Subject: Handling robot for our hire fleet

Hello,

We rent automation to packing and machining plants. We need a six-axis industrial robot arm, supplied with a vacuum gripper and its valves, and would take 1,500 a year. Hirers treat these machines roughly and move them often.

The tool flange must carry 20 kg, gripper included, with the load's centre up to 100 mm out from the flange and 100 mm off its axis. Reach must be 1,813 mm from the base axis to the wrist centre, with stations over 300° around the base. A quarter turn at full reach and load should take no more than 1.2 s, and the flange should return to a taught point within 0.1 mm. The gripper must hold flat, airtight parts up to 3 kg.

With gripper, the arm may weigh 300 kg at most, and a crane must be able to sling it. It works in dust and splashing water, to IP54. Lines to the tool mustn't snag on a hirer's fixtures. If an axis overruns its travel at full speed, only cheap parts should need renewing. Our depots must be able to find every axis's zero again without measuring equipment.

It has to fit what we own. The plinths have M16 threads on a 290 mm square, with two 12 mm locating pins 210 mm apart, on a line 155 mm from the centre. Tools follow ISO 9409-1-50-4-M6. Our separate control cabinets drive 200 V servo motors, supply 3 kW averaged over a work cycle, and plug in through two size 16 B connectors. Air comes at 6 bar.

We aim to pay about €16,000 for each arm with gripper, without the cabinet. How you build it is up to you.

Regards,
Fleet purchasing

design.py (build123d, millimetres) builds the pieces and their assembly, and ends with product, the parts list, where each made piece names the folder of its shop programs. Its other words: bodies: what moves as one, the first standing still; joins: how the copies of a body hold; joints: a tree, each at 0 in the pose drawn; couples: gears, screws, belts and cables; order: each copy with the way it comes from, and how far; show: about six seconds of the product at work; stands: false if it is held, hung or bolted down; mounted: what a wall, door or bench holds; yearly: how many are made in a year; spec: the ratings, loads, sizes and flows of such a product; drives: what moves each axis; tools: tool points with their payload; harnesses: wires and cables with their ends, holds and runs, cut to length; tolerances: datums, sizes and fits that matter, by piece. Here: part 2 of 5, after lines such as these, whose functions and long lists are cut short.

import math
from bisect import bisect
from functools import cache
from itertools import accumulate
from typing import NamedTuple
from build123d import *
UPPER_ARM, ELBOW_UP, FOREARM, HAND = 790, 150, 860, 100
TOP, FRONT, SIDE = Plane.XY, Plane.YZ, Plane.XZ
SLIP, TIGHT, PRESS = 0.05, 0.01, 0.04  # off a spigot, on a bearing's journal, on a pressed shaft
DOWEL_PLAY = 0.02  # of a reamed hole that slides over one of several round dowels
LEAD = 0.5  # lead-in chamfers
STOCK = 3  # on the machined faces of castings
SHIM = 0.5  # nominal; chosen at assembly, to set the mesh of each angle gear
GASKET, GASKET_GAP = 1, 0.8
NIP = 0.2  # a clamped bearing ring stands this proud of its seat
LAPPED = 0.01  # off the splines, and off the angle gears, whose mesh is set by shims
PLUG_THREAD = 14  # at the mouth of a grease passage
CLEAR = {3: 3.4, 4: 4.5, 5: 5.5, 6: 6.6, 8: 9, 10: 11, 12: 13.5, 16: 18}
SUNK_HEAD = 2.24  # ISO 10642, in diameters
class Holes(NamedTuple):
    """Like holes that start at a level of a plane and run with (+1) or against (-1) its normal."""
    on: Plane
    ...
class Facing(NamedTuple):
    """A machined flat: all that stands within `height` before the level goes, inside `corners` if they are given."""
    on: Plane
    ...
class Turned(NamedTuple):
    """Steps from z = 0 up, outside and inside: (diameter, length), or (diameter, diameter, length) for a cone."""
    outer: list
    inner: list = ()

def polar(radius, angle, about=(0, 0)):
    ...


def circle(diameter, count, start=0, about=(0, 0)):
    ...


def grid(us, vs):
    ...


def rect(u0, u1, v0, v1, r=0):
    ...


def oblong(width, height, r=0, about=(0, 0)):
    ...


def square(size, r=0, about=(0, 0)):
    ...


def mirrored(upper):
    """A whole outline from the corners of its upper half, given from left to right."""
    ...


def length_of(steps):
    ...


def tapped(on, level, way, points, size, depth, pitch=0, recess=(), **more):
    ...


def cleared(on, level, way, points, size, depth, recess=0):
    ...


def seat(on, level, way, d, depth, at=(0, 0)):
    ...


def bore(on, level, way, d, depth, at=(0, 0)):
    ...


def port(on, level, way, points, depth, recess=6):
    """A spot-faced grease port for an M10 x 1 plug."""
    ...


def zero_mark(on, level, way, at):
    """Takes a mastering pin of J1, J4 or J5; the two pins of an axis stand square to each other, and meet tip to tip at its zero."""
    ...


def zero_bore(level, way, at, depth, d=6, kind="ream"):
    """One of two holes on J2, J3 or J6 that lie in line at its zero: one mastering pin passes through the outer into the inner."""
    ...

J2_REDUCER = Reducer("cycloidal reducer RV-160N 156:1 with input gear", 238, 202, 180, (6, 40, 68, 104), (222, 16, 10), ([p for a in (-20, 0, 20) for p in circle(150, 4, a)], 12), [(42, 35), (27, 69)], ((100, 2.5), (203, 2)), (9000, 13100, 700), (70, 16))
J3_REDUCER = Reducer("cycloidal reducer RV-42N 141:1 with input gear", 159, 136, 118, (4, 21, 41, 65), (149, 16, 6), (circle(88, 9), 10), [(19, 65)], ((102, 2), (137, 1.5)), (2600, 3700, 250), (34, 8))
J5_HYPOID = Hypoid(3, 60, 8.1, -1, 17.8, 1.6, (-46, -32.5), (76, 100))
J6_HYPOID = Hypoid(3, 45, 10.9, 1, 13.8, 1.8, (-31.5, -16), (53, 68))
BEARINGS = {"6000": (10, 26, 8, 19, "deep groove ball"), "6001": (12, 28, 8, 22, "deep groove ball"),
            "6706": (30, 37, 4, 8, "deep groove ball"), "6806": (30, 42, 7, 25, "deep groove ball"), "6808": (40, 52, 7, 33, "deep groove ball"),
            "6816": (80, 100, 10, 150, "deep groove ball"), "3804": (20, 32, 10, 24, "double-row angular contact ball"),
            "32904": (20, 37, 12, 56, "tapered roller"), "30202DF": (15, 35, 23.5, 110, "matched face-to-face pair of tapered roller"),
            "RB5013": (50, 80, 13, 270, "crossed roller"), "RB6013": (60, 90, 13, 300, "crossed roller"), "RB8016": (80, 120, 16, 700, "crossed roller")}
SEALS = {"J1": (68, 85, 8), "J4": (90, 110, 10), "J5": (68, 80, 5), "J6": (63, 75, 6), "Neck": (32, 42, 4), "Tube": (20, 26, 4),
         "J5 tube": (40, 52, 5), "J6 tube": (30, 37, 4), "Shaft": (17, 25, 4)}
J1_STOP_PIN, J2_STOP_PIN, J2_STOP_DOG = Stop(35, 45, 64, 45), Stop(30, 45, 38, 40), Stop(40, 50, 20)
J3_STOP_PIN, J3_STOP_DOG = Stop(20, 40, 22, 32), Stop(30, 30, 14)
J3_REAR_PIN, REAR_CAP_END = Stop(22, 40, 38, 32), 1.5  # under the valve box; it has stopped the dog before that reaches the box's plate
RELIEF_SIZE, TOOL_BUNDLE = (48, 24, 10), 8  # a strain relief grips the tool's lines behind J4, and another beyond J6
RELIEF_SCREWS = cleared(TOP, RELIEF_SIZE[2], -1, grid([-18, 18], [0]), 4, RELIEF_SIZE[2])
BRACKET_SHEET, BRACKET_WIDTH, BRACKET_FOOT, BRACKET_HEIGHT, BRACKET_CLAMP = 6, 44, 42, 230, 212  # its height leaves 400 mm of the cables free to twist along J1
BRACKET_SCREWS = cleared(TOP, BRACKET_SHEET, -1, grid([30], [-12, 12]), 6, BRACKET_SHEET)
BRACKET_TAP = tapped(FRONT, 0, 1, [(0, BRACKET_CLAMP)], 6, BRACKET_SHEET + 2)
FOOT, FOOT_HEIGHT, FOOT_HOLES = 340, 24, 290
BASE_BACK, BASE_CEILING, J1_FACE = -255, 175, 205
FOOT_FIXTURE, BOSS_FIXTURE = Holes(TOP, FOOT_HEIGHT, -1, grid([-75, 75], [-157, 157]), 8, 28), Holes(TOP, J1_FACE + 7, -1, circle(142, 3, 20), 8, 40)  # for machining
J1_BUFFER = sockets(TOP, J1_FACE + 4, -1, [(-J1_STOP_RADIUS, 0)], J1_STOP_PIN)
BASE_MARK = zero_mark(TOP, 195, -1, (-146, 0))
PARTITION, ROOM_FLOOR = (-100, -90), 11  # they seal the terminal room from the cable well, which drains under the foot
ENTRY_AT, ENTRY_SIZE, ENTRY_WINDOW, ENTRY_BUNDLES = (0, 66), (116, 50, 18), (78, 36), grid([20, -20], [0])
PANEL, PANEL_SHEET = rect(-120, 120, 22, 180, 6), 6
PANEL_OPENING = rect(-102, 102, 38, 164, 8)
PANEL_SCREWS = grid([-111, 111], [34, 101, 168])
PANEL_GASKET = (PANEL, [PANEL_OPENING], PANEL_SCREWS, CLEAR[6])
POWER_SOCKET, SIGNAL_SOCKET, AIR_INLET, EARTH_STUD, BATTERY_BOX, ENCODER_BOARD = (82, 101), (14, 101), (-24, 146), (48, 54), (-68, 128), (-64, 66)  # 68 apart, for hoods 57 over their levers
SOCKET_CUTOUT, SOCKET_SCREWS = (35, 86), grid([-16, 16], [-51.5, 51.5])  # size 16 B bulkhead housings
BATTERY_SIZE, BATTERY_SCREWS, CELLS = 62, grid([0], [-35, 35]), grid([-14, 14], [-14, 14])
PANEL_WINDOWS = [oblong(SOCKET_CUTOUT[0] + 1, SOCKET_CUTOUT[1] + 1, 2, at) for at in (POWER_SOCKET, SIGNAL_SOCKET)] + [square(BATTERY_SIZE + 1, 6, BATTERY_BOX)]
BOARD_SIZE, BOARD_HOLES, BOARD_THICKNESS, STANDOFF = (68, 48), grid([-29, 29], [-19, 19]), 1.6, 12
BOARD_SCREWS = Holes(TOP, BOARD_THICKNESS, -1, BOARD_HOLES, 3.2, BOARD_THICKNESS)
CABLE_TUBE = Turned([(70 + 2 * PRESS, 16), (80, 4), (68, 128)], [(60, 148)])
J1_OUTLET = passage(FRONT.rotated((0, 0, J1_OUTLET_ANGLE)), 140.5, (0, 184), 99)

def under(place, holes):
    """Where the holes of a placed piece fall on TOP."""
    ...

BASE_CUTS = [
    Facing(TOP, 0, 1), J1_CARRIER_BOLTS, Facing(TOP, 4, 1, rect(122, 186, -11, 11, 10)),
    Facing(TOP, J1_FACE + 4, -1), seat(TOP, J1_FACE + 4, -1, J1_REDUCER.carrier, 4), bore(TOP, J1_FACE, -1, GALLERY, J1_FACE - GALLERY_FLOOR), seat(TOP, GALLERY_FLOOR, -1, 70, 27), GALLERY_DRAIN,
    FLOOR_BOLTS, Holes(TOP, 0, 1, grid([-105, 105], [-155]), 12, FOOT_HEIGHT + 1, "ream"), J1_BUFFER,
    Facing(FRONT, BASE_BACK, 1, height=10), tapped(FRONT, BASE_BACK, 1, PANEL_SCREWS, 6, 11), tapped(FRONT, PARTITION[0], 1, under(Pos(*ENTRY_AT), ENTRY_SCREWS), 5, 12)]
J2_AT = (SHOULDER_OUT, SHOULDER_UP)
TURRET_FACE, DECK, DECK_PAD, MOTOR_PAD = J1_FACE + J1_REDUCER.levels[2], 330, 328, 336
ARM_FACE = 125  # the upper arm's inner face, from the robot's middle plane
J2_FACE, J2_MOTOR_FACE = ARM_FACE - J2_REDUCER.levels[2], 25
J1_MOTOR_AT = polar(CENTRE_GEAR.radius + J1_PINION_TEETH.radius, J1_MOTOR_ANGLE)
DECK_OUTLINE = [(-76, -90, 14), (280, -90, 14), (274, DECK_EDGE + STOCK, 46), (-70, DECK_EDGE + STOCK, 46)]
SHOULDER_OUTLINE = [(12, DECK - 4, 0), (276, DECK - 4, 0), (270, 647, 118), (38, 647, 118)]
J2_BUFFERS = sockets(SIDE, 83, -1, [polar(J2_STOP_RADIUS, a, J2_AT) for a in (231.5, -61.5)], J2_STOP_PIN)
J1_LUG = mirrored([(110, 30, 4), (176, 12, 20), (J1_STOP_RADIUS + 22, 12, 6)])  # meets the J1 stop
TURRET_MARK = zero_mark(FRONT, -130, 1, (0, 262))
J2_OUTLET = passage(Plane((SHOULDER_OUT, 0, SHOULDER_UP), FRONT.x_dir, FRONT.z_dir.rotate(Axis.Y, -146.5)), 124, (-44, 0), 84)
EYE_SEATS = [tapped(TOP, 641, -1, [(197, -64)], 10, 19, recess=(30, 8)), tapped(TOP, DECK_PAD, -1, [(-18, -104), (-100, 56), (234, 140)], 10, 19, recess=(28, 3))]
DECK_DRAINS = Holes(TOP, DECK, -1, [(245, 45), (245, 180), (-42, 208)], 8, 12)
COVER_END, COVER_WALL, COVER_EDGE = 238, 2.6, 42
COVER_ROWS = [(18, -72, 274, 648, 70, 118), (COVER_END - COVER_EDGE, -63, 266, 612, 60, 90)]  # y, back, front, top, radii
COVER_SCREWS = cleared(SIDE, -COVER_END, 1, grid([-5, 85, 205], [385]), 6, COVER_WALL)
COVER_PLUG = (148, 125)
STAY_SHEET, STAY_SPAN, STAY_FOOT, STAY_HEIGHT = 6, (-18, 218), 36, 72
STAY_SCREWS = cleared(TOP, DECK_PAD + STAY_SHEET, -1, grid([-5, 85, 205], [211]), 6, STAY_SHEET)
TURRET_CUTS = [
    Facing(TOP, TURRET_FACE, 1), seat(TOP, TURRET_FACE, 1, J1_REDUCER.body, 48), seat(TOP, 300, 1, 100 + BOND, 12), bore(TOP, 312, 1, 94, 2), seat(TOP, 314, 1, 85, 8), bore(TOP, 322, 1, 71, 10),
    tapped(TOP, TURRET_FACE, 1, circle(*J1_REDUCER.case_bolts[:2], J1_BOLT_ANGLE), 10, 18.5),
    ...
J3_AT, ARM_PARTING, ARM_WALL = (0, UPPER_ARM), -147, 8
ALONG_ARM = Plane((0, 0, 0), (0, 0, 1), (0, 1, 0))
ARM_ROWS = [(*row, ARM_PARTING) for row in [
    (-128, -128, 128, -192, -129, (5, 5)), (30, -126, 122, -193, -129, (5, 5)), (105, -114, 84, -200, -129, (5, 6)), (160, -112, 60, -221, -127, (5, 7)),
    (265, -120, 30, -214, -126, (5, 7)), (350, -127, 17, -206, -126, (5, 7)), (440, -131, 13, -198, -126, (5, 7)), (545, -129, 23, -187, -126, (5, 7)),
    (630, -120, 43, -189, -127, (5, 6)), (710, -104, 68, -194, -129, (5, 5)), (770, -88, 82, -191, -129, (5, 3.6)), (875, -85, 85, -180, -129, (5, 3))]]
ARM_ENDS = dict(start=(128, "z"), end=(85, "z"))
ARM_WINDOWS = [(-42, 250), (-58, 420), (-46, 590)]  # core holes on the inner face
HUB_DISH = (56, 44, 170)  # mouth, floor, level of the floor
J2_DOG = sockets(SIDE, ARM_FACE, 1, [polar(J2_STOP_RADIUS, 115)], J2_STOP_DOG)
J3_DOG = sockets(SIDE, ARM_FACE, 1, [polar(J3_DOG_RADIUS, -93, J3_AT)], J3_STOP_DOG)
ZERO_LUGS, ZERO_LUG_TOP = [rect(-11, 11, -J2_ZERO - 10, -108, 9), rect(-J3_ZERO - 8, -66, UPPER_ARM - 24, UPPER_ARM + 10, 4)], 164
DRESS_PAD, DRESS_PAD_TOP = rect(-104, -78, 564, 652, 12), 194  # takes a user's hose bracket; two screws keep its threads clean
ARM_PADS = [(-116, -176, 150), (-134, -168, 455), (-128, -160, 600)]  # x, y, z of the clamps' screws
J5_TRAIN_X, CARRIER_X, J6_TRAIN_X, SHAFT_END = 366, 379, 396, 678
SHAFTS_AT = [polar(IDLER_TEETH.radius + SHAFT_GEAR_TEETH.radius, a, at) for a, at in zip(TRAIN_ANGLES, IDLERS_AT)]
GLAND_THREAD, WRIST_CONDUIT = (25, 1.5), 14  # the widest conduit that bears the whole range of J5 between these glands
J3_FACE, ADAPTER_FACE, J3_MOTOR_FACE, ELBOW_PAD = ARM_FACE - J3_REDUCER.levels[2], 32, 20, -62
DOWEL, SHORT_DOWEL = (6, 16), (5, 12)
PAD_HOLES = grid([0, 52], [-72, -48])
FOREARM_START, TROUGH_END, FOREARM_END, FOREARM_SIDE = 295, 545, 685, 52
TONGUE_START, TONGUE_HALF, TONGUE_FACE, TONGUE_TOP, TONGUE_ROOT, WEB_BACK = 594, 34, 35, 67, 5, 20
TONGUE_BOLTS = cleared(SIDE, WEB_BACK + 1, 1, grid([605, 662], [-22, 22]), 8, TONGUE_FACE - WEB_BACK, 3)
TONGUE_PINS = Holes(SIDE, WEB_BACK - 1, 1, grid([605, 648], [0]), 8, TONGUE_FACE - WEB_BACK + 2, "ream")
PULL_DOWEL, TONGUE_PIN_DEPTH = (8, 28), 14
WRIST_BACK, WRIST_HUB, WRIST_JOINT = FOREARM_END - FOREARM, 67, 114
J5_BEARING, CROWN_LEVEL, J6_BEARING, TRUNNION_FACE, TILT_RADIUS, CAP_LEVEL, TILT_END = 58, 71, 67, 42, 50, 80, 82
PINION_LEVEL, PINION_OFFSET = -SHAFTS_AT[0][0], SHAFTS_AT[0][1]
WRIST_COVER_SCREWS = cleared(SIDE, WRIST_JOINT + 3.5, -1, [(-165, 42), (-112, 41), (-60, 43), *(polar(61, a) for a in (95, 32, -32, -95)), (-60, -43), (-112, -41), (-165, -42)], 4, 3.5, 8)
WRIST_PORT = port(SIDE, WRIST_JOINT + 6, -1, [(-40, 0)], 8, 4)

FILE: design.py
WRIST_COVER_CUTS = [Facing(SIDE, WRIST_JOINT, 1), WRIST_COVER_SCREWS, WRIST_PORT]
J5_RING = (109.5, 83, 6)
J5_RING_SCREWS = Holes(TOP, J5_RING[2], -1, circle(99, 12, 15), CLEAR[4], J5_RING[2], "sunk", (4 * SUNK_HEAD, 0))
# Each pinion's thrust, 1.8 kN at J5's rated torque and 3.9 kN at its peak, goes through a pair of tapered rollers (C 15 kN each) into the wrist arm or this plate
THRUST_EDGE = TONGUE_TOP + TONGUE_ROOT + 1
THRUST_PLATE, THRUST_THICKNESS = mirrored([(-113.5, 32, 8), (-83, 45.4, 6), (-THRUST_EDGE - 0.5, 45.6, 3)]), 14
PAIR_X, PAIR_WIDTH, NEEDLE_X, NEEDLE = WRIST_BACK - NIP, BEARINGS["30202DF"][2], -73, Turned([(24, 16)], [(18.04, 16)])
KEEPER = tapped(FRONT, WRIST_BACK, 1, [*grid([-80.5], [-39, 0, 39]), (-106, 0)], 5, 12)
THRUST_SCREWS = cleared(TOP, 5, 1, KEEPER.points, 5, THRUST_THICKNESS - 5, 5)
THRUST_CUTS = [Holes(TOP, THRUST_THICKNESS, -1, SHAFTS_AT, 30, 7.5, "bore"), Holes(TOP, THRUST_THICKNESS - 7.5, -1, SHAFTS_AT, 20, 7, "bore"), Holes(TOP, 0, 1, SHAFTS_AT, *SEALS["Shaft"][1:], "seat"), THRUST_SCREWS]
WRIST_GATE = rect(-84, -58, 36, 115, 6)  # on the inner face, and milled off
WRIST_PINS = Holes(SIDE, TONGUE_FACE, 1, [(x - FOREARM, z) for x, z in TONGUE_PINS.points], PULL_DOWEL[0] + TIGHT + DOWEL_PLAY, TONGUE_PIN_DEPTH, "ream")
WRIST_CUTS = [
    Facing(SIDE, TONGUE_FACE, 1), Facing(SIDE, FOREARM_SIDE + 1, 1, rect(-90, -52, 28, 84, 10), FOREARM_SIDE - TONGUE_FACE), WRIST_PINS,
    tapped(SIDE, TONGUE_FACE, 1, [(x - FOREARM, z) for x, z in TONGUE_BOLTS.points], 8, 18),
    Facing(SIDE, WRIST_JOINT, -1), bore(SIDE, CROWN_LEVEL + 7, -1, 110, 7 + NIP), seat(SIDE, CROWN_LEVEL - NIP, -1, 90 - TIGHT, 13 - NIP), bore(SIDE, J5_BEARING, -1, 83, 0.6), seat(SIDE, J5_BEARING - 0.6, -1, 80, 6),
    tapped(SIDE, CROWN_LEVEL - NIP, -1, J5_RING_SCREWS.points, 4, 11), tapped(SIDE, WRIST_JOINT, -1, WRIST_COVER_SCREWS.points, 4, 10),
    Facing(FRONT, WRIST_BACK, 1, rect(-130, -THRUST_EDGE, -65, 65, 10), 5), Holes(FRONT, WRIST_BACK, 1, SHAFTS_AT, 35 - TIGHT, PAIR_WIDTH - NIP, "seat"),
    Holes(FRONT, WRIST_BACK + 34, 1, SHAFTS_AT, 20, 98, "plain", (29, 12)), Holes(FRONT, NEEDLE_X - 6, 1, SHAFTS_AT, 23.97, 22, "ream"), KEEPER]
WRIST_MARK = zero_mark(FRONT, WRIST_HUB, -1, (-J5_BEARING, 0))
TRUNNION_Y = 39.5
# The cross shaft runs in two tapered rollers, back to back (C0 17.5 kN; 7.6 kN at J6's peak). Its nut pulls up on the spacer, which is ground to set their preload
SPACER = Turned([(25, 7.5)], [(20.1, 7.5)])
TRUNNION = Turned([(72 - SLIP, 2.5), (98, 8), (68, 8), (60 + TIGHT, 13 - NIP)], [(37 - TIGHT, 12), (33, length_of(SPACER.outer)), (37 - TIGHT, 12 - NIP)])
CROWN_PINS, TILT_PINS = Holes(TOP, length_of(TRUNNION.outer), -1, circle(49, 2, 30), 5, 8, "ream"), Holes(SIDE, TRUNNION_FACE, -1, [polar(43, a) for a in (30, 150)], 5, 8, "ream")
TRUNNION_HOLES = [cleared(TOP, 6, -1, circle(86, 6), 4, 3.5, 4.5), tapped(TOP, CROWN_PINS.level, -1, circle(49, 6), 4, 9), CROWN_PINS, Holes(TOP, 10.5, -1, TILT_PINS.points, 5, 9, "ream")]
J5_CROWN_TOP, J6_CROWN_TOP = (PINION_LEVEL - h.tip / 2 + h.depth - CROWN_LEVEL for h in (J5_HYPOID, J6_HYPOID))
J5_CROWN = Turned([(60 - SLIP, SHIM), (70, 1 - SHIM), (81, 7), (J5_HYPOID.face[1], J5_CROWN_TOP - 8)], [(38, 5.5), (70, 5.5), (J5_HYPOID.face[0], J5_CROWN_TOP - 11)])
J5_CROWN_SCREWS = Holes(TOP, 5.5, -1, TRUNNION_HOLES[1].points, CLEAR[4], 5.5, "sunk", (4 * SUNK_HEAD, 0))
J6_CROWN = Turned([(30, 6), (J6_HYPOID.face[1], J6_CROWN_TOP - SHIM - 6)], [(0, 13.5), (J6_HYPOID.face[0], J6_CROWN_TOP - SHIM - 13.5)])
TAIL, PINION_NUT = 18, Turned([(21, 25, 1.5), (25, 3.5)], [(15, 5)])
PINION_X = SHAFT_END - FOREARM - TAIL
PINION_SHANK = [(10.02, TAIL), (15, PAIR_X - PINION_X - TAIL + PAIR_WIDTH + SHIM), (22, 73.2)]
J5_HYPOID_PINION, J6_HYPOID_PINION = Turned(PINION_SHANK + [(18, 27), (18, 14.2, 2), (14.2, 3)]), Turned(PINION_SHANK + [(18, 25), (18, 14, 5), (14, 16.5)])
MITRE_MODULE, MITRE_COUNT, MITRE_FRONT, MITRE_ROOT, MITRE_TIP = 2.5, 26, 25, -2.7, 2.6
MITRE_HEAD = [(54.8, 68, 6), (68, 7.5)]
HEX_FLATS, HEX_LENGTH, STUB = 17, 13.7, [(10.4, 3), (12, 8)]
CROSS_SHAFT = Turned(MITRE_HEAD + [(26, 1 - SHIM), (20 + TIGHT, length_of(TRUNNION.outer) + SHIM), (19.4, HEX_LENGTH), *STUB], [(49, 5)])
HEX_END = length_of(CROSS_SHAFT.outer) - length_of(STUB)
MITRE_WHEEL = Turned(MITRE_HEAD + [(57, 28), (50 - SLIP, SHIM)], [(49, 5), (32.05, 37)])
MITRE_SCREWS = cleared(TOP, 5, 1, circle(41, 6), 4, 37)
MITRE_PINS = Holes(TOP, length_of(MITRE_WHEEL.outer), -1, circle(41, 3, 30), SHORT_DOWEL[0] + DOWEL_PLAY, 7, "ream")  # three dowels carry J6's torque, with 75 MPa of shear at its peak
FLANGE_Z, J6_ZERO = 20, 94.5
FLANGE_NOSE = (30, 32, 1.8)  # leads the tube into the neck seal, which it meets blind and from the lip's side
FLANGE = Turned([FLANGE_NOSE, (32, 45.4), (50 + TIGHT, 12.8), (57, 3), (63 - 0.02, 17)], [(26, 74), (31.5, 6)])  # ISO 9409-1-50-4-M6
TOOL_BOLTS, TOOL_DOWEL = circle(50, 4, 45), [(25, 0)]
FLANGE_SHOULDER = length_of(FLANGE.outer[:2])
FLANGE_HOLES = [tapped(TOP, FLANGE_SHOULDER, 1, MITRE_SCREWS.points, 4, 9.5), tapped(TOP, 80, -1, TOOL_BOLTS, 6, 11), Holes(TOP, 80, -1, TOOL_DOWEL, 6, 9, "ream")]
FLANGE_PINS = MITRE_PINS._replace(level=FLANGE_SHOULDER, way=1, d=SHORT_DOWEL[0])
J6_CAP = Turned([(80 - SLIP, TILT_END - CAP_LEVEL + NIP), (2 * TILT_RADIUS, 16 - NIP)], [(72, 6), (75, 6), (77, 6)])
J6_CAP_SCREWS = cleared(TOP, 7.5, -1, circle(90, 8, 22.5), 4, 5.5, 10.5)
J6_CAP_DOWEL = Holes(TOP, length_of(J6_CAP.outer), -1, circle(90, 1), 5, 17, "ream")
J6_CAP_PIN = J6_CAP_DOWEL._replace(level=-TILT_END, way=1, depth=8)
CAP_ZERO, FLANGE_ZERO = zero_bore(TILT_RADIUS, -1, (0, J6_ZERO - CAP_LEVEL), 13, 3, "jig"), zero_bore(31.5, -1, (0, J6_ZERO - FLANGE_Z), 6, 3, "jig")
TILT_TOP, TILT_MARK = -13, zero_mark(SIDE, TILT_RADIUS, -1, (0, -74))
TILT_VENT = port(SIDE, 3 - TILT_RADIUS, 1, [(0, -48)], 14, 4)
TILT_CUTS = [
    Facing(TOP, -TILT_END, 1), seat(TOP, -TILT_END, 1, 80 - TIGHT, TILT_END - J6_BEARING), bore(TOP, -J6_BEARING, 1, 72, 43.5), seat(TOP, -23.5, 1, 42, 4),
    tapped(TOP, -19.5, 1, [(0, 0)], GLAND_THREAD[0], 9, GLAND_THREAD[1]), tapped(TOP, -TILT_END, 1, J6_CAP_SCREWS.points, 4, 12), J6_CAP_PIN,
    bore(SIDE, 52, -1, 102, 52 - TRUNNION_FACE), seat(SIDE, TRUNNION_FACE, -1, 72, 18.5), tapped(SIDE, TRUNNION_FACE, -1, TRUNNION_HOLES[0].points, 4, 8), TILT_PINS, TILT_VENT]

# ---------------------------------------------------------------- valve box, on the elbow's origin
BOX_X, BOX_Y, BOX_WALL, BOX_END_WALL, BOX_PLATE = (-174, 95), (-122, -24), 4, 7, 4
BOX_OUTLINE = rect(*BOX_X, *BOX_Y, 6)
GLAND_WALL = 6  # the far wall
BOX_BANDS = [rect(x, x + 9, BOX_Y[0] - 2, BOX_Y[1] + 2, 1.5) for x in (BOX_X[0] + 7, BOX_X[1] - 16)]
BOX_BOTTOM, BOX_SEAM, BOX_TOP = ELBOW_PAD + BOX_PLATE, 17, 43
BOX_FLOOR = BOX_BOTTOM + 6
BOX_POSTS = grid([BOX_X[0] + 10, BOX_X[1] - 10], [BOX_Y[0] + 10, BOX_Y[1] - 10])
BOX_SCREWS = cleared(TOP, BOX_FLOOR, -1, PAD_HOLES, 8, 6, 2)
VALVES_AT, VALVE_BOARD_AT, LAMP_AT = (-52, -99), (-44, -57), (-108, -45)
VALVE_SCREWS = cleared(TOP, 4.5, -1, grid([-30, 30], [0]), 4, 4.5)
VALVE_PORTS = [Location((-25, 0, 16), (0, -90, 0)), *(Location((25, y, 16), (0, 90, 0)) for y in (-6.5, 6.5))]
BOX_PLATE_HOLES = cleared(TOP, 0, 1, PAD_HOLES, 8, BOX_PLATE)
ELBOW_FITTING, CUP_STEM = (20, 12), 22  # reach and height of an elbow's mouth
ELBOW_MOUTH = Location((ELBOW_FITTING[0], 0, ELBOW_FITTING[1]), (0, 90, 0))
BOX_INLET, BOX_VENT, BOX_OUTLETS = (-88, -4), (-56, 0), [(-94, -16), (-62, 2)]
BOX_GLANDS, BOX_CABLES = tapped(SIDE, 1 - BOX_Y[1], 1, [(-112, -18), (36, -4)], 12, GLAND_WALL + 3, 1.5, (19, 3)), {"Control": 5.6, "Sensor": 2.6}
LID_HOOD = rect(BOX_X[0] - 34, BOX_X[0] + 4, BOX_INLET[0] - 20, BOX_INLET[0] + 20, 5)  # over the air inlet
LID_SCREWS = cleared(TOP, BOX_TOP - 5, -1, BOX_POSTS, 4, BOX_TOP - 5 - BOX_SEAM, 5)
BOX_CUTS = [
    Facing(TOP, BOX_BOTTOM, 1), Facing(TOP, BOX_SEAM, -1), Facing(TOP, BOX_FLOOR, -1, rect(-134, -4, -114, -32, 10), 2), BOX_SCREWS, tapped(TOP, BOX_SEAM, -1, BOX_POSTS, 4, 10),
    tapped(TOP, BOX_FLOOR, -1, under(Pos(*VALVES_AT), VALVE_SCREWS), 4, 8), BOX_STANDOFFS := tapped(TOP, BOX_FLOOR, -1, [(VALVE_BOARD_AT[0] + u, VALVE_BOARD_AT[1] + v) for u, v in BOARD_HOLES], 3, 7.5),
    Holes(FRONT, BOX_X[0] + 2, 1, [BOX_INLET, BOX_VENT], 12, 8, "tap", (19, 3), 1), Holes(FRONT, BOX_X[1] - 2, -1, BOX_OUTLETS, 12, 8, "tap", (19, 3), 1), BOX_GLANDS]
LID_OPENING = [(u, sum(BOX_Y) / 2 + v, r) for u, v, r in mirrored([(BOX_X[0] + BOX_END_WALL, 33, 2), (BOX_X[0] + 16, 33, 5), (BOX_X[0] + 16, 45, 2), (BOX_X[1] - 16, 45, 2), (BOX_X[1] - 16, 33, 5), (BOX_X[1] - BOX_END_WALL, 33, 2)])]
LID_GASKET = (BOX_OUTLINE, [LID_OPENING], BOX_POSTS, CLEAR[4])
LID_CUTS = [Facing(TOP, BOX_SEAM, 1), LID_SCREWS, Holes(TOP, BOX_TOP, -1, [LAMP_AT], 22.3, BOX_WALL)]  # IEC 60947 lamp hole

# ---------------------------------------------------------------- gripper: origin on the flange's face, z away from it
TOOL_ADAPTER = Turned([(72, 3), (96, 26)], [(63.02, 3), (28, 26)])
HEAD_PLATE, HEAD_PLATE_Z, PLATE = rect(-46, 106, -36, 36, 12), 26, 12
POST_AT, POST_SIZE, POST_BORE, POST_LENGTH = (76, 0), 56, 44, 210
POST_Z = HEAD_PLATE_Z + PLATE
POST_HOLES = circle(58, 4, 45)
POST_TAPS = [tapped(TOP, 0, 1, POST_HOLES, 6, 16), tapped(TOP, POST_LENGTH, -1, POST_HOLES, 6, 16)]
FOOT_PLATE, CUP_PLATE, CUP_PLATE_SHEET = rect(-16, 122, -42, 42, 10), rect(-132, 26, -74, 74, 12), 6
TOOL_ADAPTER_HOLES = [cleared(TOP, 3, 1, TOOL_BOLTS, 6, 26), Holes(TOP, 3, 1, TOOL_DOWEL, 6, 9, "ream")]
# An angle on the post holds the strain relief on J6's axis, so that the coil of hose alone takes the turning
ANGLE_SHEET, ANGLE_FOOT, ANGLE_WIDTH, ANGLE_Z, ANGLE_REACH = 4, 30, RELIEF_SIZE[0], 118, POST_AT[0] - POST_SIZE / 2
ANGLE_HEIGHT, POST_SCREW_ROW = ANGLE_REACH + RELIEF_SIZE[1] / 2, [-13, 13]
ANGLE_SCREWS = cleared(TOP, ANGLE_SHEET, -1, grid([20], POST_SCREW_ROW), 5, ANGLE_SHEET)
ANGLE_HOLES = [Holes(FRONT, 0, 1, [(0, ANGLE_REACH)], 18, ANGLE_SHEET), tapped(FRONT, 0, 1, under(Pos(0, ANGLE_REACH), RELIEF_SCREWS), 4, ANGLE_SHEET + 2)]
POST_PAD, POST_PAD_SHEET, POST_PAD_Z = oblong(40, 44, 4), 8, 50
POST_PAD_SCREWS = cleared(TOP, POST_PAD_SHEET, -1, grid(POST_SCREW_ROW, [0]), 5, POST_PAD_SHEET)
POST_SIDE_TAPS = [tapped(FRONT, -POST_SIZE / 2, 1, [(v, ANGLE_Z + u) for u, v in ANGLE_SCREWS.points], 5, 14), tapped(FRONT, POST_SIZE / 2, -1, under(Pos(0, POST_PAD_Z), POST_PAD_SCREWS), 5, 14)]
HEAD_PLATE_HOLES = [cleared(TOP, PLATE, -1, TOOL_BOLTS, 6, PLATE), cleared(TOP, 0, 1, circle(58, 4, 45, POST_AT), 6, PLATE), bore(TOP, PLATE, -1, 28, PLATE)]
CUP_PLATE_SCREWS = cleared(TOP, CUP_PLATE_SHEET, -1, grid([-4, 16], [-26, 26]), 6, CUP_PLATE_SHEET)
FOOT_PLATE_HOLES = [cleared(TOP, PLATE, -1, circle(58, 4, 45, POST_AT), 6, PLATE), tapped(TOP, PLATE, -1, CUP_PLATE_SCREWS.points, 6, PLATE + 2)]
CUPS = tapped(TOP, CUP_PLATE_SHEET, -1, grid([-56, 6], [-58, 58]), 12, CUP_PLATE_SHEET + 2, 1)
EJECTOR_AT, EJECTOR_SIZE = (-46, 0), (44, 64, 56)
EJECTOR_SCREWS = cleared(TOP, CUP_PLATE_SHEET, -1, grid([EJECTOR_AT[0]], [-22, 22]), 4, CUP_PLATE_SHEET)
EJECTOR_SUPPLY, EJECTOR_VACUUM, EJECTOR_SOCKET = grid([12], [-8, 8]), grid([-12, 12], [-24, 24]), (-8, 0)


# ================================================================ sculpted bodies
def cross_section(x, y0, y1, z0, z1, n, mid, slope, side):
    """The outline across X at x: y0 to y1 wide at height mid, z0 to z1 high. n: 2 an ellipse, 3 full, 6 nearly square; (above, below) if they differ. Both halves lean in from mid by slope, the draft."""
    y, half, edges = (y0 + y1) / 2, (y1 - y0) / 2, []
    for high, power in zip((z1 - mid, z0 - mid), n if isinstance(n, tuple) else (n, n)):
        if abs(high) < 1e-6:
            edges.append(Edge.make_line((x, y1, mid), (x, y0, mid)))
            continue
        lean = min(slope * abs(high), 0.6 * half)
        turns = [k * math.pi / 400 for k in range(401)]
        rise = [abs(math.sin(t)) ** (2 / power) if 0 < k < 400 else 0 for k, t in enumerate(turns)]
        fine = [Vector(x, y + (half - lean * r) * math.copysign(abs(math.cos(t)) ** (2 / power), math.cos(t)), mid + high * r) for t, r in zip(turns, rise)]
        run = [0, *accumulate((b - a).length for a, b in zip(fine, fine[1:]))]
        spots = [(bisect(run, s := run[-1] * k / 12) - 1, s) for k in range(1, 12)]
        points = [fine[0], *(fine[i] + (fine[i + 1] - fine[i]) * ((s - run[i]) / (run[i + 1] - run[i])) for i, s in spots), fine[-1]]
        ways = [Vector(0, -lean, way * high).normalized() * (run[-1] / 12) for way in (1, -1)]
        edges.append(Edge.make_spline(points, ways, parameters=list(range(13)), scale=False))
    return Wire([edges[side < 0], Edge.make_line((x, y0, mid), (x, y1, mid))] if side else edges)


def rounded(s, depth, how):
    """Rows that close the end s over depth: a "dome", a barrel about "y" or "z" (which narrows at its tip, for draft), or "flat" with an edge of that radius."""
    x, y0, y1, z0, z1, n, mid = s
    y, out = (y0 + y1) / 2, []
    for f in (0.12, 0.2, 0.3, 0.4, 0.5, 0.6, 0.7, 0.8, 0.87, 0.93, 0.97, 0.99, 1):
        fy, fz = {"dome": (f, f), "y": (1, f), "z": (f, 1 - (1 - f) ** 4 * 1.3), "flat": (1, 1)}[how]
        edge = abs(depth) * (1 - f) * (how == "flat")
        out.append((x + depth * (1 - math.sqrt(1 - f * f)), y + (y0 - y) * fy + edge, y + (y1 - y) * fy - edge, mid + (z0 - mid) * fz + edge, mid + (z1 - mid) * fz - edge, n, mid))
    return out


def even(rows):
    """Rows at even steps, on curves that pass through the given ones and never overshoot them: a loft through uneven sections bulges."""
    flat = [(*r[:5], *(r[5] if isinstance(r[5], tuple) else (r[5], r[5])), r[6]) for r in rows]
    steps = [math.hypot(b[0] - a[0], max(abs(v - u) for u, v in zip(a[1:5], b[1:5]))) for a, b in zip(flat, flat[1:])]
    rates = [[(v - u) / h for u, v in zip(a, b)] for a, b, h in zip(flat, flat[1:], steps)]
    slopes = [rates[0], *([2 * p * q / (p + q) if p * q > 0 else 0 for p, q in zip(a, b)] for a, b in zip(rates, rates[1:])), rates[-1]]
    out, count = [], min(max(round(sum(steps) / 15), 20), 40)
    for i in range(count):
        s, k = i * sum(steps) / (count - 1), 0
        while k < len(steps) - 1 and s > steps[k]:
            s, k = s - steps[k], k + 1
        t, h = s / steps[k], steps[k]
        r = [(1 + 2 * t) * (1 - t) ** 2 * a + t * (1 - t) ** 2 * h * p + t * t * (3 - 2 * t) * b + t * t * (t - 1) * h * q for a, b, p, q in zip(flat[k], flat[k + 1], slopes[k], slopes[k + 1])]
        out.append((*r[:5], (r[5], r[6]), r[7]))
    return out


def laid(rows, wall, start, end, past):
    rows = [(*r[:5], r[5] if len(r) > 5 else 2.5, r[6] if len(r) > 6 else (r[3] + r[4]) / 2) for r in rows]
    if wall:
        slope = lambda k, i: (rows[min(k + 1, len(rows) - 1)][i] - rows[max(k - 1, 0)][i]) / (rows[min(k + 1, len(rows) - 1)][0] - rows[max(k - 1, 0)][0])
        rows = [(r[0], *(r[i] + wall * math.hypot(1, slope(k, i)) * (1 if i % 2 else -1) for i in range(1, 5)), *r[5:]) for k, r in enumerate(rows)]
    for way, how in ((1, start), (-1, end)):
        first, rest = (rows[0], rows[1:]) if way > 0 else (rows[-1], rows[-2::-1])
        first = (first[0] + way * (wall if how else -past * bool(wall)), *first[1:])
        rows = ((rounded(first, way * max(how[0] - wall, 1), how[1]) if how else [first]) + rest)[::way]
    return even(rows)


def sculpted(rows, wall=0.0, start=None, end=None, side=0, past=1.0, draft=1.5, at=Plane.XY):
    """A smooth solid along X through rows (x, y0, y1, z0, z1, n, mid); n and mid may be left off; mid = z0 (a flat bottom) is for solid bodies with square or dome ends only.
    start, end: (depth, "dome", "y", "z" or "flat") closes that end inside the first or last x, round or with an edge radius, and the next row lies further in than depth; None cuts it square and leaves it open.
    With wall: the room inside, which runs past an open end. side: 1 or -1 gives only what lies above or below mid; a room then reaches 1 past it, so that a half shell is the one less the other. at: where X, Y and Z lie."""
    rows = [(*r[:6], r[6] - side * bool(wall)) for r in laid(rows, wall, start, end, past)]
    near = [(rows[max(k - 1, 0)], rows[min(k + 1, len(rows) - 1)]) for k in range(len(rows))]
    steep = [min(math.hypot(1, max(abs(b[1] - a[1]), abs(b[2] - a[2])) / (b[0] - a[0])), 4) for a, b in near]
    return Solid.make_loft([at * cross_section(*r, math.tan(math.radians(draft)) * s, side) for r, s in zip(rows, steep)])


# ================================================================ features
def outline(corners, on=TOP, level=0):
    """A closed wire through corners (u, v, radius)."""
    points, bends = [Vector(u, v, level) for u, v, _ in corners], []
    for k, (p, (_, _, r)) in enumerate(zip(points, corners)):
        a, b = (points[k - 1] - p).normalized(), (points[(k + 1) % len(points)] - p).normalized()
        half = math.acos(a.dot(b)) / 2
        bends.append((p + a * (r / math.tan(half)), p + (a + b).normalized() * (r / math.sin(half) - r), p + b * (r / math.tan(half))))
    edges = []
    for bend, following, corner in zip(bends, bends[1:] + bends[:1], corners):
        edges += [Edge.make_three_point_arc(*bend)] if corner[2] else []
        edges.append(Edge.make_line(bend[2], following[0]))
    return on * Wire(edges)


def inset(corners, by):
    """The corners of an anticlockwise outline, moved inward."""
    points, moved = [Vector(u, v) for u, v, _ in corners], []
    for k, (p, (_, _, r)) in enumerate(zip(points, corners)):
        a, b = (p - points[k - 1]).normalized(), (points[(k + 1) % len(points)] - p).normalized()
        q = p + Vector(-a.Y - b.Y, a.X + b.X) * (by / (1 + a.dot(b)))
        moved.append((q.X, q.Y, r and max(r - math.copysign(1, a.cross(b).Z) * by, 1.5)))
    return moved


def lofted(on, *sections, smooth=False):
    """A solid through sections (level, corners)."""
    return Solid.make_loft([outline(corners, on, level) for level, corners in sections], ruled=not smooth)


def drafted(on, corners, start, end, angle=1.5):
    return lofted(on, (start, corners), (end, inset(corners, abs(end - start) * math.tan(math.radians(angle)))))


def pocket(on, corners, start, end, angle=1.5, root=2.5):
    """A drafted room whose floor is rounded into its walls."""
    room = drafted(on, corners, start, end, angle)
    return room.fillet(root, [e for e in room.edges() if abs(on.to_local_coords(e.center()).Z - end) < 1e-3])


def prism(on, corners, start, end):
    return Solid.extrude(Face(outline(corners, on, start)), on.z_dir * (end - start))


def revolved(corners, on=TOP, at=(0, 0)):
    """A solid of revolution from corners (radius, level, corner radius)."""
    return on * (Pos(*at) * Solid.revolve(Face(outline([(*c, 0)[:3] for c in corners], SIDE)), 360, Axis.Z))


def boss(on, at, d, start, end, angle=0.0):
    """A round boss, d across at its start, that narrows by its draft."""
    return revolved([(0, start), (d / 2, start), (d / 2 - abs(end - start) * math.tan(math.radians(angle)), end), (0, end)], on, at)


def mouths(holes):
    """The place of each hole's mouth, with z out of the hole."""
    return [holes.on.location * Pos(u, v, holes.level) * Rot(180 * (holes.way > 0), 0, 0) for u, v in holes.points]


def drilled_depth(holes):
    return holes.depth + {"tap": holes.run_out * holes.pitch, "ream": 1}.get(holes.kind, 0)


def hole_profile(holes):
    r, core = holes.d / 2, round(holes.d - holes.pitch, 1) / 2
    if holes.kind == "sunk":
        top = [(0, 0), (holes.recess[0] / 2, 0), (r, r - holes.recess[0] / 2)]
    elif holes.recess:
        top = [(0, holes.recess[1]), (holes.recess[0] / 2, holes.recess[1]), (holes.recess[0] / 2, 0), (r, 0)]
    else:
        top = [(0, 0), (r + LEAD, 0), (r, -LEAD)] if holes.kind == "seat" else [(0, 0), (r, 0)]
    if holes.kind == "jig":
        return top + [(r, -holes.depth), (0, -holes.depth - r * math.tan(math.radians(31)))]
    if holes.kind == "passage":
        return top + [(r, -PLUG_THREAD), (core, -PLUG_THREAD), (core, -holes.depth), (0, -holes.depth - core * math.tan(math.radians(31)))]
    if holes.kind in ("tap", "ream"):
        core, deep = core - 0.1 * (holes.kind == "ream"), drilled_depth(holes)
        return top + [(r, -holes.depth), (core, -holes.depth), (core, -deep), (0, -deep - core * math.tan(math.radians(20)))]
    return top + [(r, -holes.depth), (0, -holes.depth)]


def cut(*solids):
    for solid in solids:
        add(solid, mode=Mode.SUBTRACT)


def machine(*features):
    """Cuts flats and holes from the part being built."""
    flats = [prism(f.on, f.corners or square(2000), f.level, f.level - f.way * f.height) for f in features if isinstance(f, Facing)]
    holes = [place * revolved(hole_profile(f)) for f in features if isinstance(f, Holes) for place in mouths(f)]
    cut(*flats, *[holes] * bool(holes))


def stepped(steps, side):
    """Points (radius, z) along turned steps; side is 1 outside and -1 inside. Edges that stand out are chamfered."""
    points, z = [], 0
    for k, (*ds, length) in enumerate(steps):
        r0, r1 = ds[0] / 2, ds[-1] / 2
        before = side * (r0 - steps[k - 1][-2] / 2) if k else LEAD
        after = side * (r1 - steps[k + 1][0] / 2) if k + 1 < len(steps) else LEAD
        a, b = (min(max(rise, 0), LEAD, length / 3) * (r0 == r1 > 0) for rise in (before, after))
        points += [(r0 - side * a, z), (r0, z + a), (r1, z + length - b), (r1 - side * b, z + length)]
        z += length
    return [p for p, q in zip(points, [None] + points) if q is None or math.dist(p, q) > 1e-6]


def turn(blank, *grooves):
    """Adds a turned blank with its circlip grooves to the part being built."""
    rest = length_of(blank.outer) - length_of(blank.inner)
    inner = [*blank.inner, (0, rest)] if rest > 1e-6 else blank.inner
    section = Face(Wire.make_polygon([(r, 0, z) for r, z in stepped(blank.outer, 1) + stepped(inner, -1)[::-1]]))
    revolve(section, Axis.Z)
    for clip, level in grooves:
        cut(revolved(rect(clip.groove / 2, clip.d / 2 + clip.side, level, level + clip.width)))


def tooth_angle(module, count, shift, radius, backlash=LAPPED):
    """Half the angle, in degrees, that an involute tooth of 20 degrees takes up at a radius."""
    pressure, pitch = math.radians(20), module * count / 2
    roll = math.acos(min(pitch * math.cos(pressure) / radius, 1))
    thick = module * (math.pi / 2 + 2 * shift * math.tan(pressure)) - backlash
    return math.degrees(thick / (2 * pitch) + math.tan(pressure) - pressure - math.tan(roll) + roll)


def hob(teeth):
    """Cuts the tooth gaps; a tooth is left on +x."""
    root, top = teeth.tip / 2 - 2.25 * teeth.module, teeth.tip / 2 + 0.05
    foot = max(root, teeth.radius * math.cos(math.radians(20)))
    at = lambda r, side: polar(r, side * (180 / teeth.count - tooth_angle(teeth.module, teeth.count, teeth.shift, r, teeth.backlash)))
    edges = [Edge.make_three_point_arc(at(foot, s), at(0.6 * foot + 0.4 * top, s), at(top, s)) for s in (1, -1)]
    edges += [Edge.make_line(at(root, s), at(foot, s)) for s in (1, -1) if foot > root]
    edges += [Edge.make_line(at(root, 1), at(root, -1)), Edge.make_three_point_arc(at(top, 1), (top + 0.2, 0), at(top, -1))]
    gap = Pos(0, 0, teeth.start) * Solid.extrude(Face(Wire(edges)), (0, 0, teeth.width))
    cut([Rot(0, 0, (k + 0.5) * 360 / teeth.count) * gap for k in range(teeth.count)])


def spline_outline(teeth):
    """The corners of the broached hole that takes a splined shaft."""
    radii = (teeth.radius - 1.1 * teeth.module, teeth.radius * math.cos(math.radians(20)), teeth.radius, teeth.radius + teeth.module / 2, teeth.tip / 2 + 0.15)
    flank = [(r, tooth_angle(teeth.module, teeth.count, 0, r) + math.degrees(3 * LAPPED / r)) for r in radii]
    return [(*polar(r, 360 * k / teeth.count + side * half), 0) for k in range(teeth.count) for side in (-1, 1) for r, half in flank[::-side]]


def mitre_flank(share):
    """A point on a flank of a mitre gear's tooth gap on +x, at a share of the way from root to tip, seen from the pitch cone's apex."""
    cone, count = MITRE_MODULE * MITRE_COUNT / math.sqrt(2), MITRE_COUNT * math.sqrt(2)
    radius = cone + MITRE_ROOT + share * (MITRE_TIP - MITRE_ROOT)
    out, across = polar(radius, 180 / count - tooth_angle(MITRE_MODULE, count, 0, radius))
    return Vector(out / math.sqrt(2), across, (2 * cone - out) / math.sqrt(2))


def cut_mitre_teeth():
    def section(scale):
        left, right = ([Vector(p.X, side * p.Y, p.Z) * scale for p in map(mitre_flank, (0, 0.15, 0.4, 0.7, 1))] for side in (1, -1))
        return Wire([Edge.make_spline(left), Edge.make_line(left[-1], right[-1]), Edge.make_spline(right[::-1]), Edge.make_line(right[0], left[0])])

    gap = Pos(0, 0, -MITRE_FRONT) * Solid.make_loft([section(0.7), section(1.2)], ruled=True)
    cut([Rot(0, 0, k * 360 / MITRE_COUNT) * gap for k in range(MITRE_COUNT)])


def thread_flanks(h, radius):
    """Where the two flanks of a hypoid pinion's thread lie at a radius, along the axis from the thread's middle."""
    return [side * (h.lead / h.starts / 4 - (radius - (h.tip - h.depth) / 2) * math.tan(math.radians(angle))) for side, angle in zip((-1, 1), h.flanks)]


def hypoid_thread(h):
    """The pinion's head, from z = 0 up."""
    root, tip, length = h.tip / 2 - h.depth - h.clearance, h.tip / 2, h.thread[1] - h.thread[0]
    at = lambda r, k, flank: polar(r, -h.hand * 360 * (k / h.starts + (thread_flanks(h, r)[flank] + LAPPED * (1 - 2 * flank)) / h.lead))
    radii, edges = [root + (tip - root) * i / 5 for i in range(6)], []
    for k in range(h.starts):
        crest, trough = (-h.hand * 360 * ((k + half) / h.starts + sum(thread_flanks(h, r)) / 2 / h.lead) for half, r in ((0, tip), (0.5, root)))
        edges += [Edge.make_spline([at(r, k, 0) for r in radii]), Edge.make_three_point_arc(at(tip, k, 0), polar(tip, crest), at(tip, k, 1)),
                  Edge.make_spline([at(r, k, 1) for r in radii[::-1]]), Edge.make_three_point_arc(at(root, k, 1), polar(root, trough), at(root, k + 1, 0))]
    return Solid.extrude_linear_with_rotation(Face(Wire(edges)), (0, 0, 0), (0, 0, length), h.hand * 360 * length / h.lead)


def hypoid_gap(h, radius, drop):
    """The two ends of the arc that the pinion's thread sweeps out of the ring, at a radius and `drop` under the pinion's axis."""
    width, swept = math.sqrt((h.tip / 2 + 1.5 * h.clearance) ** 2 - drop ** 2), []
    for aside in (width * k / 40 for k in range(-40, 41)):
        back = math.sqrt(radius ** 2 - (PINION_OFFSET + aside) ** 2)
        run = h.lead * math.atan2(aside, drop) / math.tau - back - h.thread[0]
        swept.append([math.degrees(math.atan2(PINION_OFFSET + aside, back)) - 360 * (run - flank) / h.lead / h.ratio for flank in thread_flanks(h, math.hypot(aside, drop))])
    return [polar(radius, 180 + h.hand * angle) for angle in (min(a for a, _ in swept), max(b for _, b in swept))]


def cut_hypoid_teeth(h, top, angle):
    """Cuts the gaps in a ring's face at z = top, turned by an angle."""
    sections = []
    for rise in (-h.depth - h.clearance, 0.05):
        ends = [hypoid_gap(h, h.face[0] / 2 - 0.2 + ((h.face[1] - h.face[0]) / 2 + 0.4) * k / 5, h.tip / 2 - h.depth - rise) for k in range(6)]
        a, b = ([Vector(*p, top + rise) for p in flank] for flank in zip(*ends))
        sections.append(Wire([Edge.make_spline(a), Edge.make_line(a[-1], b[-1]), Edge.make_spline(b[::-1]), Edge.make_line(b[0], a[0])]))
    gap = Solid.make_loft(sections, ruled=True)
    cut([Rot(0, 0, angle + k * 360 / h.count) * gap for k in range(h.count)])


def key_solid(key, middle):
    return prism(FRONT, rect(-key.width / 2, key.width / 2, middle - key.length / 2, middle + key.length / 2, key.width / 2 - 0.01), key.floor, key.floor + key.height)


def keyway(key, start, end):
    cut(prism(TOP, rect(0, key.roof, -key.width / 2, key.width / 2), start, end))


def turned_piece(blank, holes=(), teeth=None, hub_key=None, shaft_key=None, grooves=()):
    """A turned piece with its holes, teeth, keyway (key, from, to), key seat (key, middle) and circlip grooves."""
    with BuildPart() as piece:
        turn(blank, *grooves)
        machine(*holes)
        if hub_key:
            keyway(*hub_key)
        if shaft_key:
            cut(key_solid(*shaft_key))
        if teeth:
            hob(teeth)
    return piece.part

def plate(corners, thickness, holes=()):
    with BuildPart() as piece:
        extrude(Face(outline(corners)), thickness, dir=(0, 0, 1))
        machine(*holes)
    return piece.part


def cut_sheet(thickness, corners, windows, points, d):
    """Soft sheet with windows and round holes."""
    with BuildPart() as piece:
        with BuildSketch():
            add(Face(outline(corners)))
            for window in windows:
                add(Face(outline(window)), mode=Mode.SUBTRACT)
            with Locations(*points):
                Circle(d / 2, mode=Mode.SUBTRACT)
        extrude(amount=thickness)
    return piece.part


def casting(skin, rooms, cuts):
    """A cast skin, hollowed, then machined."""
    with BuildPart() as piece:
        add(skin)
        cut(*rooms)
        machine(*cuts)
    return piece.part


def angle_section(sheet, foot, height):
    """A bent angle with its heel at the origin, on an inside radius of one thickness."""
    return [(0, 0, 2 * sheet), (foot, 0, 0), (foot, sheet, 0), (sheet, sheet, sheet), (sheet, height, 0), (0, height, 0)]


# ================================================================ base
@cache
def base_skin():
    with BuildPart() as skin:
        add(drafted(TOP, rect(BASE_BACK - 6, -60, -131, 131, 12), -STOCK, 194, 1.2))
        fillet(skin.edges().group_by(Axis.Z)[-1], 6)
        add(revolved([(0, 0), (166, 0), (166, FOOT_HEIGHT - 2), (153, FOOT_HEIGHT + 4, 10), (138, 198, 16), (97, 198, 4), (95, J1_FACE + 7), (0, J1_FACE + 7)]))
        add(drafted(TOP, square(FOOT, 26), -STOCK, FOOT_HEIGHT))
        add(boss(TOP, J1_BUFFER.points[0], 72, 185, J1_FACE + 7, 5))
        for angle in (-45, 45):  # ribs to the front bolts
            add(Rot(0, 0, angle) * lofted(TOP, (FOOT_HEIGHT - 1, rect(130, 184, -9, 9, 5)), (150, rect(125, 146, -6, 6, 4))))
    return skin.part


@cache
def base_rooms():
    with BuildPart() as well:
        add(revolved([(0, -STOCK), (141, -STOCK), (126, BASE_CEILING - 2, 14), (32, BASE_CEILING - 2), (31, J1_FACE + 7), (0, J1_FACE + 7)]))
        split(bisect_by=FRONT.offset(PARTITION[1]))
        add(prism(FRONT, oblong(*ENTRY_WINDOW, 8, ENTRY_AT), PARTITION[0], 0))
    with BuildPart() as terminals:
        add(prism(FRONT, rect(-114, 114, ROOM_FLOOR, BASE_CEILING - 2), BASE_BACK + 14, PARTITION[0]))
        fillet(terminals.edges(), 8)
        cut(boss(TOP, J1_BUFFER.points[0], 64, BASE_CEILING, 156, 5))
        add(prism(FRONT, PANEL_OPENING, BASE_BACK - 10, BASE_BACK + 20))
    return [well.part, terminals.part]


def make_base():
    return casting(base_skin(), base_rooms(), [FOOT_FIXTURE, BOSS_FIXTURE, *BASE_CUTS, BASE_MARK, J1_OUTLET])


def make_connector_plate():
    with BuildPart() as panel:
        with BuildSketch():
            add(Face(outline(PANEL)))
            add([Face(outline(window)) for window in PANEL_WINDOWS], mode=Mode.SUBTRACT)
            with Locations(*PANEL_SCREWS):
                Circle(CLEAR[6] / 2, mode=Mode.SUBTRACT)
        extrude(amount=PANEL_SHEET)
        machine(*PANEL_HOLES)
    return panel.part


def make_panel_gasket():
    return cut_sheet(GASKET, *PANEL_GASKET)


def around(at, points):
    return [(at[0] + u, at[1] + v) for u, v in points]


PANEL_HOLES = [tapped(TOP, 0, 1, around(POWER_SOCKET, SOCKET_SCREWS) + around(SIGNAL_SOCKET, SOCKET_SCREWS), 4, PANEL_SHEET + 2), tapped(TOP, 0, 1, around(BATTERY_BOX, BATTERY_SCREWS) + around(ENCODER_BOARD, BOARD_HOLES), 3, PANEL_SHEET + 1.5),
               tapped(TOP, 0, 1, [AIR_INLET], 12, PANEL_SHEET + 2, 1), tapped(TOP, 0, 1, [EARTH_STUD], 6, PANEL_SHEET + 2)]


def make_cable_tube():
    return turned_piece(CABLE_TUBE)


def make_cable_bracket():
    with BuildPart() as bracket:
        add(prism(SIDE, angle_section(BRACKET_SHEET, BRACKET_FOOT, BRACKET_HEIGHT), -BRACKET_WIDTH / 2, BRACKET_WIDTH / 2))
        machine(BRACKET_SCREWS, BRACKET_TAP)
    return bracket.part


def make_board():
    return plate(oblong(*BOARD_SIZE), BOARD_THICKNESS, [BOARD_SCREWS])


def make_encoder_board():
    return make_board()


def make_valve_board():
    return make_board()


def make_j1_stop_pin():
    return turned_piece(J1_STOP_PIN.blank)


def make_j2_stop_pin():
    return turned_piece(J2_STOP_PIN.blank)


def make_j3_stop_pin():
    return turned_piece(J3_STOP_PIN.blank)


def make_j3_rear_pin():
    return turned_piece(J3_REAR_PIN.blank)


def make_j2_stop_dog():
    return turned_piece(J2_STOP_DOG.blank)


def make_j3_stop_dog():
    return turned_piece(J3_STOP_DOG.blank)


# ================================================================ turret
@cache
def turret_skin():
    with BuildPart() as skin:
        add(prism(SIDE, SHOULDER_OUTLINE, -30, 100))
        add(prism(FRONT, [(-86, DECK - 4, 0), (17, DECK - 4, 0), (11, 650, 0), (-80, 650, 0)], 0, 300), mode=Mode.INTERSECT)
        fillet([e for e in skin.edges() if e.center().Z > DECK and abs(e.tangent_at(0.5).Y) < 0.5], 7)
        add(drafted(TOP, DECK_OUTLINE, DECK, DECK - 10, 5))
        add(boss(TOP, (0, 0), 262, DECK, TURRET_FACE - STOCK, 1.5))
        add(boss(TOP, J1_MOTOR_AT, 88, DECK - 5, TURRET_FACE + 4, 3))
        add(drafted(TOP, square(138, 14, J1_MOTOR_AT), DECK - 1, MOTOR_PAD + STOCK, 5))
        add(drafted(TOP, J1_LUG, DECK - 5, TURRET_FACE - STOCK))
        add(boss(TOP, EYE_SEATS[1].points[-1], 34, DECK - 5, DECK - 30, 8))
        for y in (-72, 0):  # ribs under the shoulder
            add(lofted(TOP, (DECK - 9, rect(85, 266, y - 8, y + 8, 4)), (TURRET_FACE + 8, rect(88, 112, y - 6, y + 6, 4))))
        add(boss(TOP, EYE_SEATS[0].points[0], 30, 620, EYE_SEATS[0].level + STOCK, 3))
    return skin.part


@cache
def turret_rooms():
    with BuildPart() as shoulder:
        add(prism(SIDE, [(27, DECK + 6, 12), (262, DECK + 6, 12), (258, 636, 106), (50, 636, 106)], -25, 70))
        cut(boss(SIDE, J2_AT, 232, J2_MOTOR_FACE - STOCK, 80), *(boss(SIDE, p, 76, 31, 80) for p in J2_BUFFERS.points))
        add(boss(SIDE, J2_AT, 90, 0, 70))
        add(boss(SIDE, J2_AT, J2_REDUCER.body - 2, J2_FACE + 7, 95))
        add(boss(SIDE, J2_AT, J2_REDUCER.carrier - 6, J2_FACE + STOCK, 70))
    gears = revolved([(0, TURRET_FACE - STOCK), (97, TURRET_FACE - STOCK), (96, 297, 4), (46, 297), (32, 318), (32, DECK), (0, DECK)])
    return [shoulder.part, gears, boss(TOP, J1_MOTOR_AT, 52, MOTOR_PAD + STOCK, 304, 4)]


def make_turret():
    return casting(turret_skin(), turret_rooms(), [DECK_DRAINS, *TURRET_CUTS, TURRET_MARK, J2_OUTLET])


def cover_form(less, bottom):
    """The shoulder cover's outside, or with `less` its inside, run on down to `bottom`."""
    (y0, *rim), (y1, *end) = COVER_ROWS
    rows = [(y, [a + (b - a) * (y - y0) / (y1 - y0) for a, b in zip(rim, end)]) for y in (y0 - 12, COVER_END - less)]
    with BuildPart() as form:
        add(lofted(SIDE, *((-y, inset([(back, bottom + y / 15, 60), (front, bottom + y / 15, 60), (front, top, r_front), (back, top, r_back)], less)) for y, (back, front, top, r_back, r_front) in rows)))
        fillet(form.edges().group_by(Axis.Y)[-1], COVER_EDGE - less)
    return form.part


def cover_plug_place():
    (y0, _, _, z0, _, _), (y1, _, _, z1, _, _) = COVER_ROWS
    return Location((*COVER_PLUG, z0 + (z1 - z0) * (COVER_PLUG[1] - y0) / (y1 - y0)), (math.degrees(math.atan2(z1 - z0, y1 - y0)), 0, 0))


def make_shoulder_cover():
    with BuildPart() as cover:
        add(cover_form(0, 200))
        cut(cover_form(COVER_WALL, 200))
        add(prism(TOP, rect(-200, 400, COVER_ROWS[0][0], 300), DECK + 1, 700), mode=Mode.INTERSECT)
        machine(COVER_SCREWS)
        cut(cover_plug_place() * boss(TOP, (0, 0), 22, -6, 3))
    return cover.part


def make_cover_stay():
    with BuildPart() as stay:
        add(prism(FRONT, [(COVER_END - COVER_WALL - u, DECK_PAD + v, r) for u, v, r in angle_section(STAY_SHEET, STAY_FOOT, STAY_HEIGHT)], *STAY_SPAN))
        machine(STAY_SCREWS, STAY_TAPS)
    return stay.part


STAY_TAPS = tapped(SIDE, COVER_WALL - COVER_END, 1, COVER_SCREWS.points, 6, STAY_SHEET + 2)


# ================================================================ upper arm
@cache
def arm_skin():
    with BuildPart() as skin:
        add(sculpted(ARM_ROWS, at=ALONG_ARM, **ARM_ENDS))
        add(boss(SIDE, (0, 0), J2_REDUCER.flange + 6, 144, ARM_FACE - STOCK, 2))
        add(boss(SIDE, J3_AT, J3_REDUCER.flange + 5, 144, ARM_FACE - STOCK, 2))
        for dog in (J2_DOG, J3_DOG):
            add(boss(SIDE, dog.points[0], dog.d + 26, 140, ARM_FACE - STOCK, 5))
        for x, y, z in ARM_PADS:  # pads of the hose clamps
            pad = rect(x - STOCK, x + 28, z - 15, z + 15, 4)
            add(lofted(SIDE, (138, inset(pad, 0.5)), (-ARM_PARTING, pad), (14 - y, inset(pad, 1.5))))
        for lug in ZERO_LUGS:
            add(lofted(SIDE, (ARM_FACE - 2, inset(lug, 0.8)), (-ARM_PARTING, lug), (ZERO_LUG_TOP, inset(lug, 1))))
        add(pocket(SIDE, DRESS_PAD, 180, DRESS_PAD_TOP, 6))
        cut(revolved([(0, HUB_DISH[2]), (HUB_DISH[1] / 2, HUB_DISH[2], 2), (HUB_DISH[1] / 2 + 1, 179, 3), (HUB_DISH[0] / 2 + 6, 194), (0, 194)], SIDE, J3_AT))
    return skin.part


@cache
def arm_rooms():
    rows = [(*row, -128, (5, 6), ARM_PARTING) for row in ((96, -112, 74, -198), (125, -112, 71, -205))] + ARM_ROWS[3:10] + [(742, -97, 70, -192, *ARM_ROWS[9][4:])]
    with BuildPart() as core:
        add(sculpted(rows, ARM_WALL, (16, "flat"), (16, "flat"), at=ALONG_ARM))
        cut(*(boss(SIDE, dog.points[0], dog.d + 26, 120, 230) for dog in (J2_DOG, J3_DOG)))
        cut(boss(SIDE, (0, 0), J2_REDUCER.flange + 6, 120, 230), boss(SIDE, J3_AT, J3_REDUCER.flange + 5, 120, 230))
        for at in ARM_WINDOWS:
            add(boss(SIDE, at, 48, 145, 105, 2))
    pockets = [revolved([(0, ARM_FACE - STOCK), (d / 2 - 3, ARM_FACE - STOCK), (d / 2 - 5, floor, 6), (0, floor)], SIDE, at) for d, floor, at in ((J2_REDUCER.body, 174, (0, 0)), (J3_REDUCER.body, 157, J3_AT))]
    return [core.part, *pockets]
